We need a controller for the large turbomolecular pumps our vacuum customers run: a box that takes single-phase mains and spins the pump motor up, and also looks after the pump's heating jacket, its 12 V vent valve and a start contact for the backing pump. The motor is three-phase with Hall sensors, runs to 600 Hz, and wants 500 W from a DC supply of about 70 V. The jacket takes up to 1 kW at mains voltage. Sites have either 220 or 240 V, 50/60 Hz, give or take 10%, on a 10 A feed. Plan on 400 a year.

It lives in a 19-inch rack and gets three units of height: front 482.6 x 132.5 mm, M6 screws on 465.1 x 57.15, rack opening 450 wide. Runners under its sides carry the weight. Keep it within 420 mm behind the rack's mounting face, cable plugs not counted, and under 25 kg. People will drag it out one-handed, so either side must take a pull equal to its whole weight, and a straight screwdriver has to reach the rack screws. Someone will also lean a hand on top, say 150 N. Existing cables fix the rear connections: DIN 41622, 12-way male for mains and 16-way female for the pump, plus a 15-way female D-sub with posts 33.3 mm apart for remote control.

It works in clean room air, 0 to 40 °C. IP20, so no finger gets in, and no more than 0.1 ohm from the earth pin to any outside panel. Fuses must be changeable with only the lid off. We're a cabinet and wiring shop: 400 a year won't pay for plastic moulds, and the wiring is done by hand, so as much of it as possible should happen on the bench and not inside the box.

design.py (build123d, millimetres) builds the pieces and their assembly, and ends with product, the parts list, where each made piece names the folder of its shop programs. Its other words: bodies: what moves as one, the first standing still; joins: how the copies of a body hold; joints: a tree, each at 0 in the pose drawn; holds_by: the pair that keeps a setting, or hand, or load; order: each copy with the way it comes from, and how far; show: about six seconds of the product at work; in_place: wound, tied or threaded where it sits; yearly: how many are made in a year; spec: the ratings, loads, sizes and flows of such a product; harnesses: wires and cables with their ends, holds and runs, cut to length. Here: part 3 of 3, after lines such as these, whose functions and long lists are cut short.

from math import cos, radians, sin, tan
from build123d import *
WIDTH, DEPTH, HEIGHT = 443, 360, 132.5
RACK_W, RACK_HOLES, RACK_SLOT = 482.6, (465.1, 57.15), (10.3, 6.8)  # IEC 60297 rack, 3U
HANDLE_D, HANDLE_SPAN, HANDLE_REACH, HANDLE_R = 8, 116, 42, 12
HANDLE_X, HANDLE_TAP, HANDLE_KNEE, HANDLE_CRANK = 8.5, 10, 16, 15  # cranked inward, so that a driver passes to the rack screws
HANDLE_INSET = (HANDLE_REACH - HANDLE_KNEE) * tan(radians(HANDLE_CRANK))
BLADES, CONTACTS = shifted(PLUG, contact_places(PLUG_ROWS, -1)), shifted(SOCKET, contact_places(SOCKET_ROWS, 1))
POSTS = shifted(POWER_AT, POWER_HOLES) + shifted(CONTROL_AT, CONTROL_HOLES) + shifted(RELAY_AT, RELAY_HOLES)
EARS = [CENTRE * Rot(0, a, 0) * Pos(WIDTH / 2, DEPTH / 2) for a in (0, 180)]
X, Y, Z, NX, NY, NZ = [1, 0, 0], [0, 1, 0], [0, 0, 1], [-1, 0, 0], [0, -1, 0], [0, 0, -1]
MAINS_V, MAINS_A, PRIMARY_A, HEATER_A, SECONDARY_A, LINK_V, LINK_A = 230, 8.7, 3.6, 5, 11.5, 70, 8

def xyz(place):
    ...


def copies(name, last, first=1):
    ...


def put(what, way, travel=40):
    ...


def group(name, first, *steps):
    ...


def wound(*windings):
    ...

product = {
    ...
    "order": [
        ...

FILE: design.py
        put("@left wall", NX), put(copies("Rail screw", 8, 5), NX), put("@ear 2", NX), put(copies("Ear screw", 8, 5), NX),
        put(copies("Chassis screw", 6, 4), NX),
        # both wound parts are bolted up on their brackets, varnished and tested on the bench
        group("transformer", "Transformer bobbin-1", *wound("Primary winding-1", "Secondary winding-1", "Coil wrap-1", "Coil wrap-2"),
              put(["Thermal cut-out-1", "Coil thermostat-1"], Z), {"put": ["Transformer core-1"], "in_place": "laced"},
              put("Transformer frame-1", Z), put("Transformer bracket-1", NZ), put(copies("Insulating bush", 4), NZ),
              put(copies("Insulating bush", 8, 5), Z), put(copies("Transformer bolt", 4), NZ, 110), put(copies("Transformer nut", 4), Z)),
        put("@transformer", Z, 130), put(copies("Transformer washer", 4), Z, 130), put(copies("Transformer screw", 4), Z, 130),
        group("choke", "Choke bobbin-1", *wound("Choke winding-1"), put("Choke core-1", NY, 110), put("Choke yoke-1", Y),
              put("Choke frame-1", Z), put("Choke bracket-1", NZ), put(copies("Choke bolt", 4), NZ, 60), put(copies("Choke nut", 4), Z)),
        put("@choke", Z, 130),
        *[group(f"can {i}", f"Capacitor clip-{i}", put(f"Capacitor-{i}", Z), put(f"Clip screw-{i}", NY), put(f"Clip nut-{i}", Y)) for i in (1, 2)],
        put("@can 1", Z, 130), put("@can 2", Z, 130), put(["Mains filter-1", "Filter terminals-1"], Z, 130),
        put(copies("Deck screw", 8), Z, 130),
        group("bars", "Bleed resistor-1", put(copies("Bus bar", 2), NZ)), put("@bars", Z),
        group("hood", "Air guide-1", put(["Secondary fuse-1", *copies("Tie mount", 14, 13)], Z),
              put(copies("Holder screw", 4), Z), put(copies("Holder nut", 4), NZ, 80)),
        put("@hood", Z, 110), put(copies("Air guide screw", 2), Z),
        put(["Control board-1", "Relay board-1"], Z, 130), put(copies("Board screw", len(POSTS), 6), Z, 130),
        group("rear", "Rear panel-1",
              put(["Mains plug-1", *copies("Plug blade", len(BLADES))], NY), put(["Pump socket-1", *copies("Socket contact", len(CONTACTS))], NY),
              put(copies("Hook bar", 2) + copies("Latch tab", 2), NY), put(["Interface shell-1", "Interface socket-1"], NY),
              put(copies("Guide pin", 2) + copies("Guide bush", 2) + copies("Jack post", 2), NY),
              put(["Plug tie bridge-1", "Socket tie bridge-1"], Y), put(copies("Connector nut", 6), Y),
              put(["Voltage selector-1", "Selector knob-1"], NY), put("Selector nut-1", Y),
              put(["Breaker-1", "Breaker bush-1", "Breaker button-1"], Y), put("Breaker nut-1", NY),
              put("Earth screw-1", NY), put("Toothed washer-7", Y), put("Earth nut-7", Y),
              put("Fan guard-1", NY), put(copies("Fan screw", 4), NY, 50), put(["Fan-1", "Fan rotor-1"], Y), put(copies("Fan nut", 4), Y)),
        put("@rear", NY, 60), put(copies("Panel screw", 6), NY),
        group("display", "Display board-1", *[put([f"Key switch-{i}", f"Key-{i}"], Y) for i in (1, 2, 3)]),
        group("front", "Front panel-1", put(copies("Display standoff", 5) + ["Earth stud-6"], Y),
              put(["Mains switch-1", "Rocker-1"], Y), put("Hour counter-1", Y), put("@display", NY), put(copies("Display screw", 5), NY)),
        put("@front", Y, 60), put(copies("Panel screw", 12, 7), Y),
        # the harnesses are laid here, and their lugs screwed down
        put(copies("Terminal washer", 4), Z), put(copies("Terminal screw", 4), Z, 50),
        put(copies("Toothed washer", 5), Z, 130), put(copies("Earth nut", 5), Z, 130),
        *[put(f"{name}-{i}", way) for i, way in ((6, NY), (8, Y), (9, Y)) for name in ("Toothed washer", "Earth nut")],
        put("Cover bar-1", Z), put("Rail screw-9", X), put("Rail screw-10", NX),
        put("Bottom cover-1", NZ), put(copies("Bottom screw", 4), NZ),
        # the earth wire is pushed onto its tab with the cover held above the case
        group("cover", "Top cover-1", put("Cover earth screw-1", Z), put("Cover toothed washer-1", NZ),
              put("Cover earth nut-1", NZ), put("Cover earth tab-1", NZ), put("Cover toothed washer-2", NZ), put("Cover earth nut-2", NZ)),
        put("@cover", Z), put(copies("Cover screw", 4), Z),
    ],
    "show": [
        {"move": {"voltage": 90}, "seconds": 1}, {"move": {"reset": 3}, "seconds": 0.3}, {"move": {"reset": 0}, "seconds": 0.3},
        {"move": {"mains": 18}, "seconds": 0.4}, {"move": {"start": 1}, "seconds": 0.3}, {"move": {"start": 0}, "seconds": 0.2},
        {"light": True, "seconds": 0.5}, {"move": {"fan": 1800}, "seconds": 3, "steady": True},
    ],
    # watts: 2 kVA with the pump's heater; volts: the middle of 220 and 240
    "spec": {"size": [RACK_W, None, HEIGHT], "grams": 21000, "volts": MAINS_V, "watts": 2000, "ip": 20, "range_c": [0, 40],
             "loads": [{"on": f"Handle-{i}", "newtons": 210, "way": Y, "at": xyz(place * Pos(HANDLE_X - HANDLE_INSET, HANDLE_REACH))}
                       for i, place in enumerate(EARS, 1)],
             "mates": [[c, "rack 19"] for c in copies("Rack ear", 2)]},
}
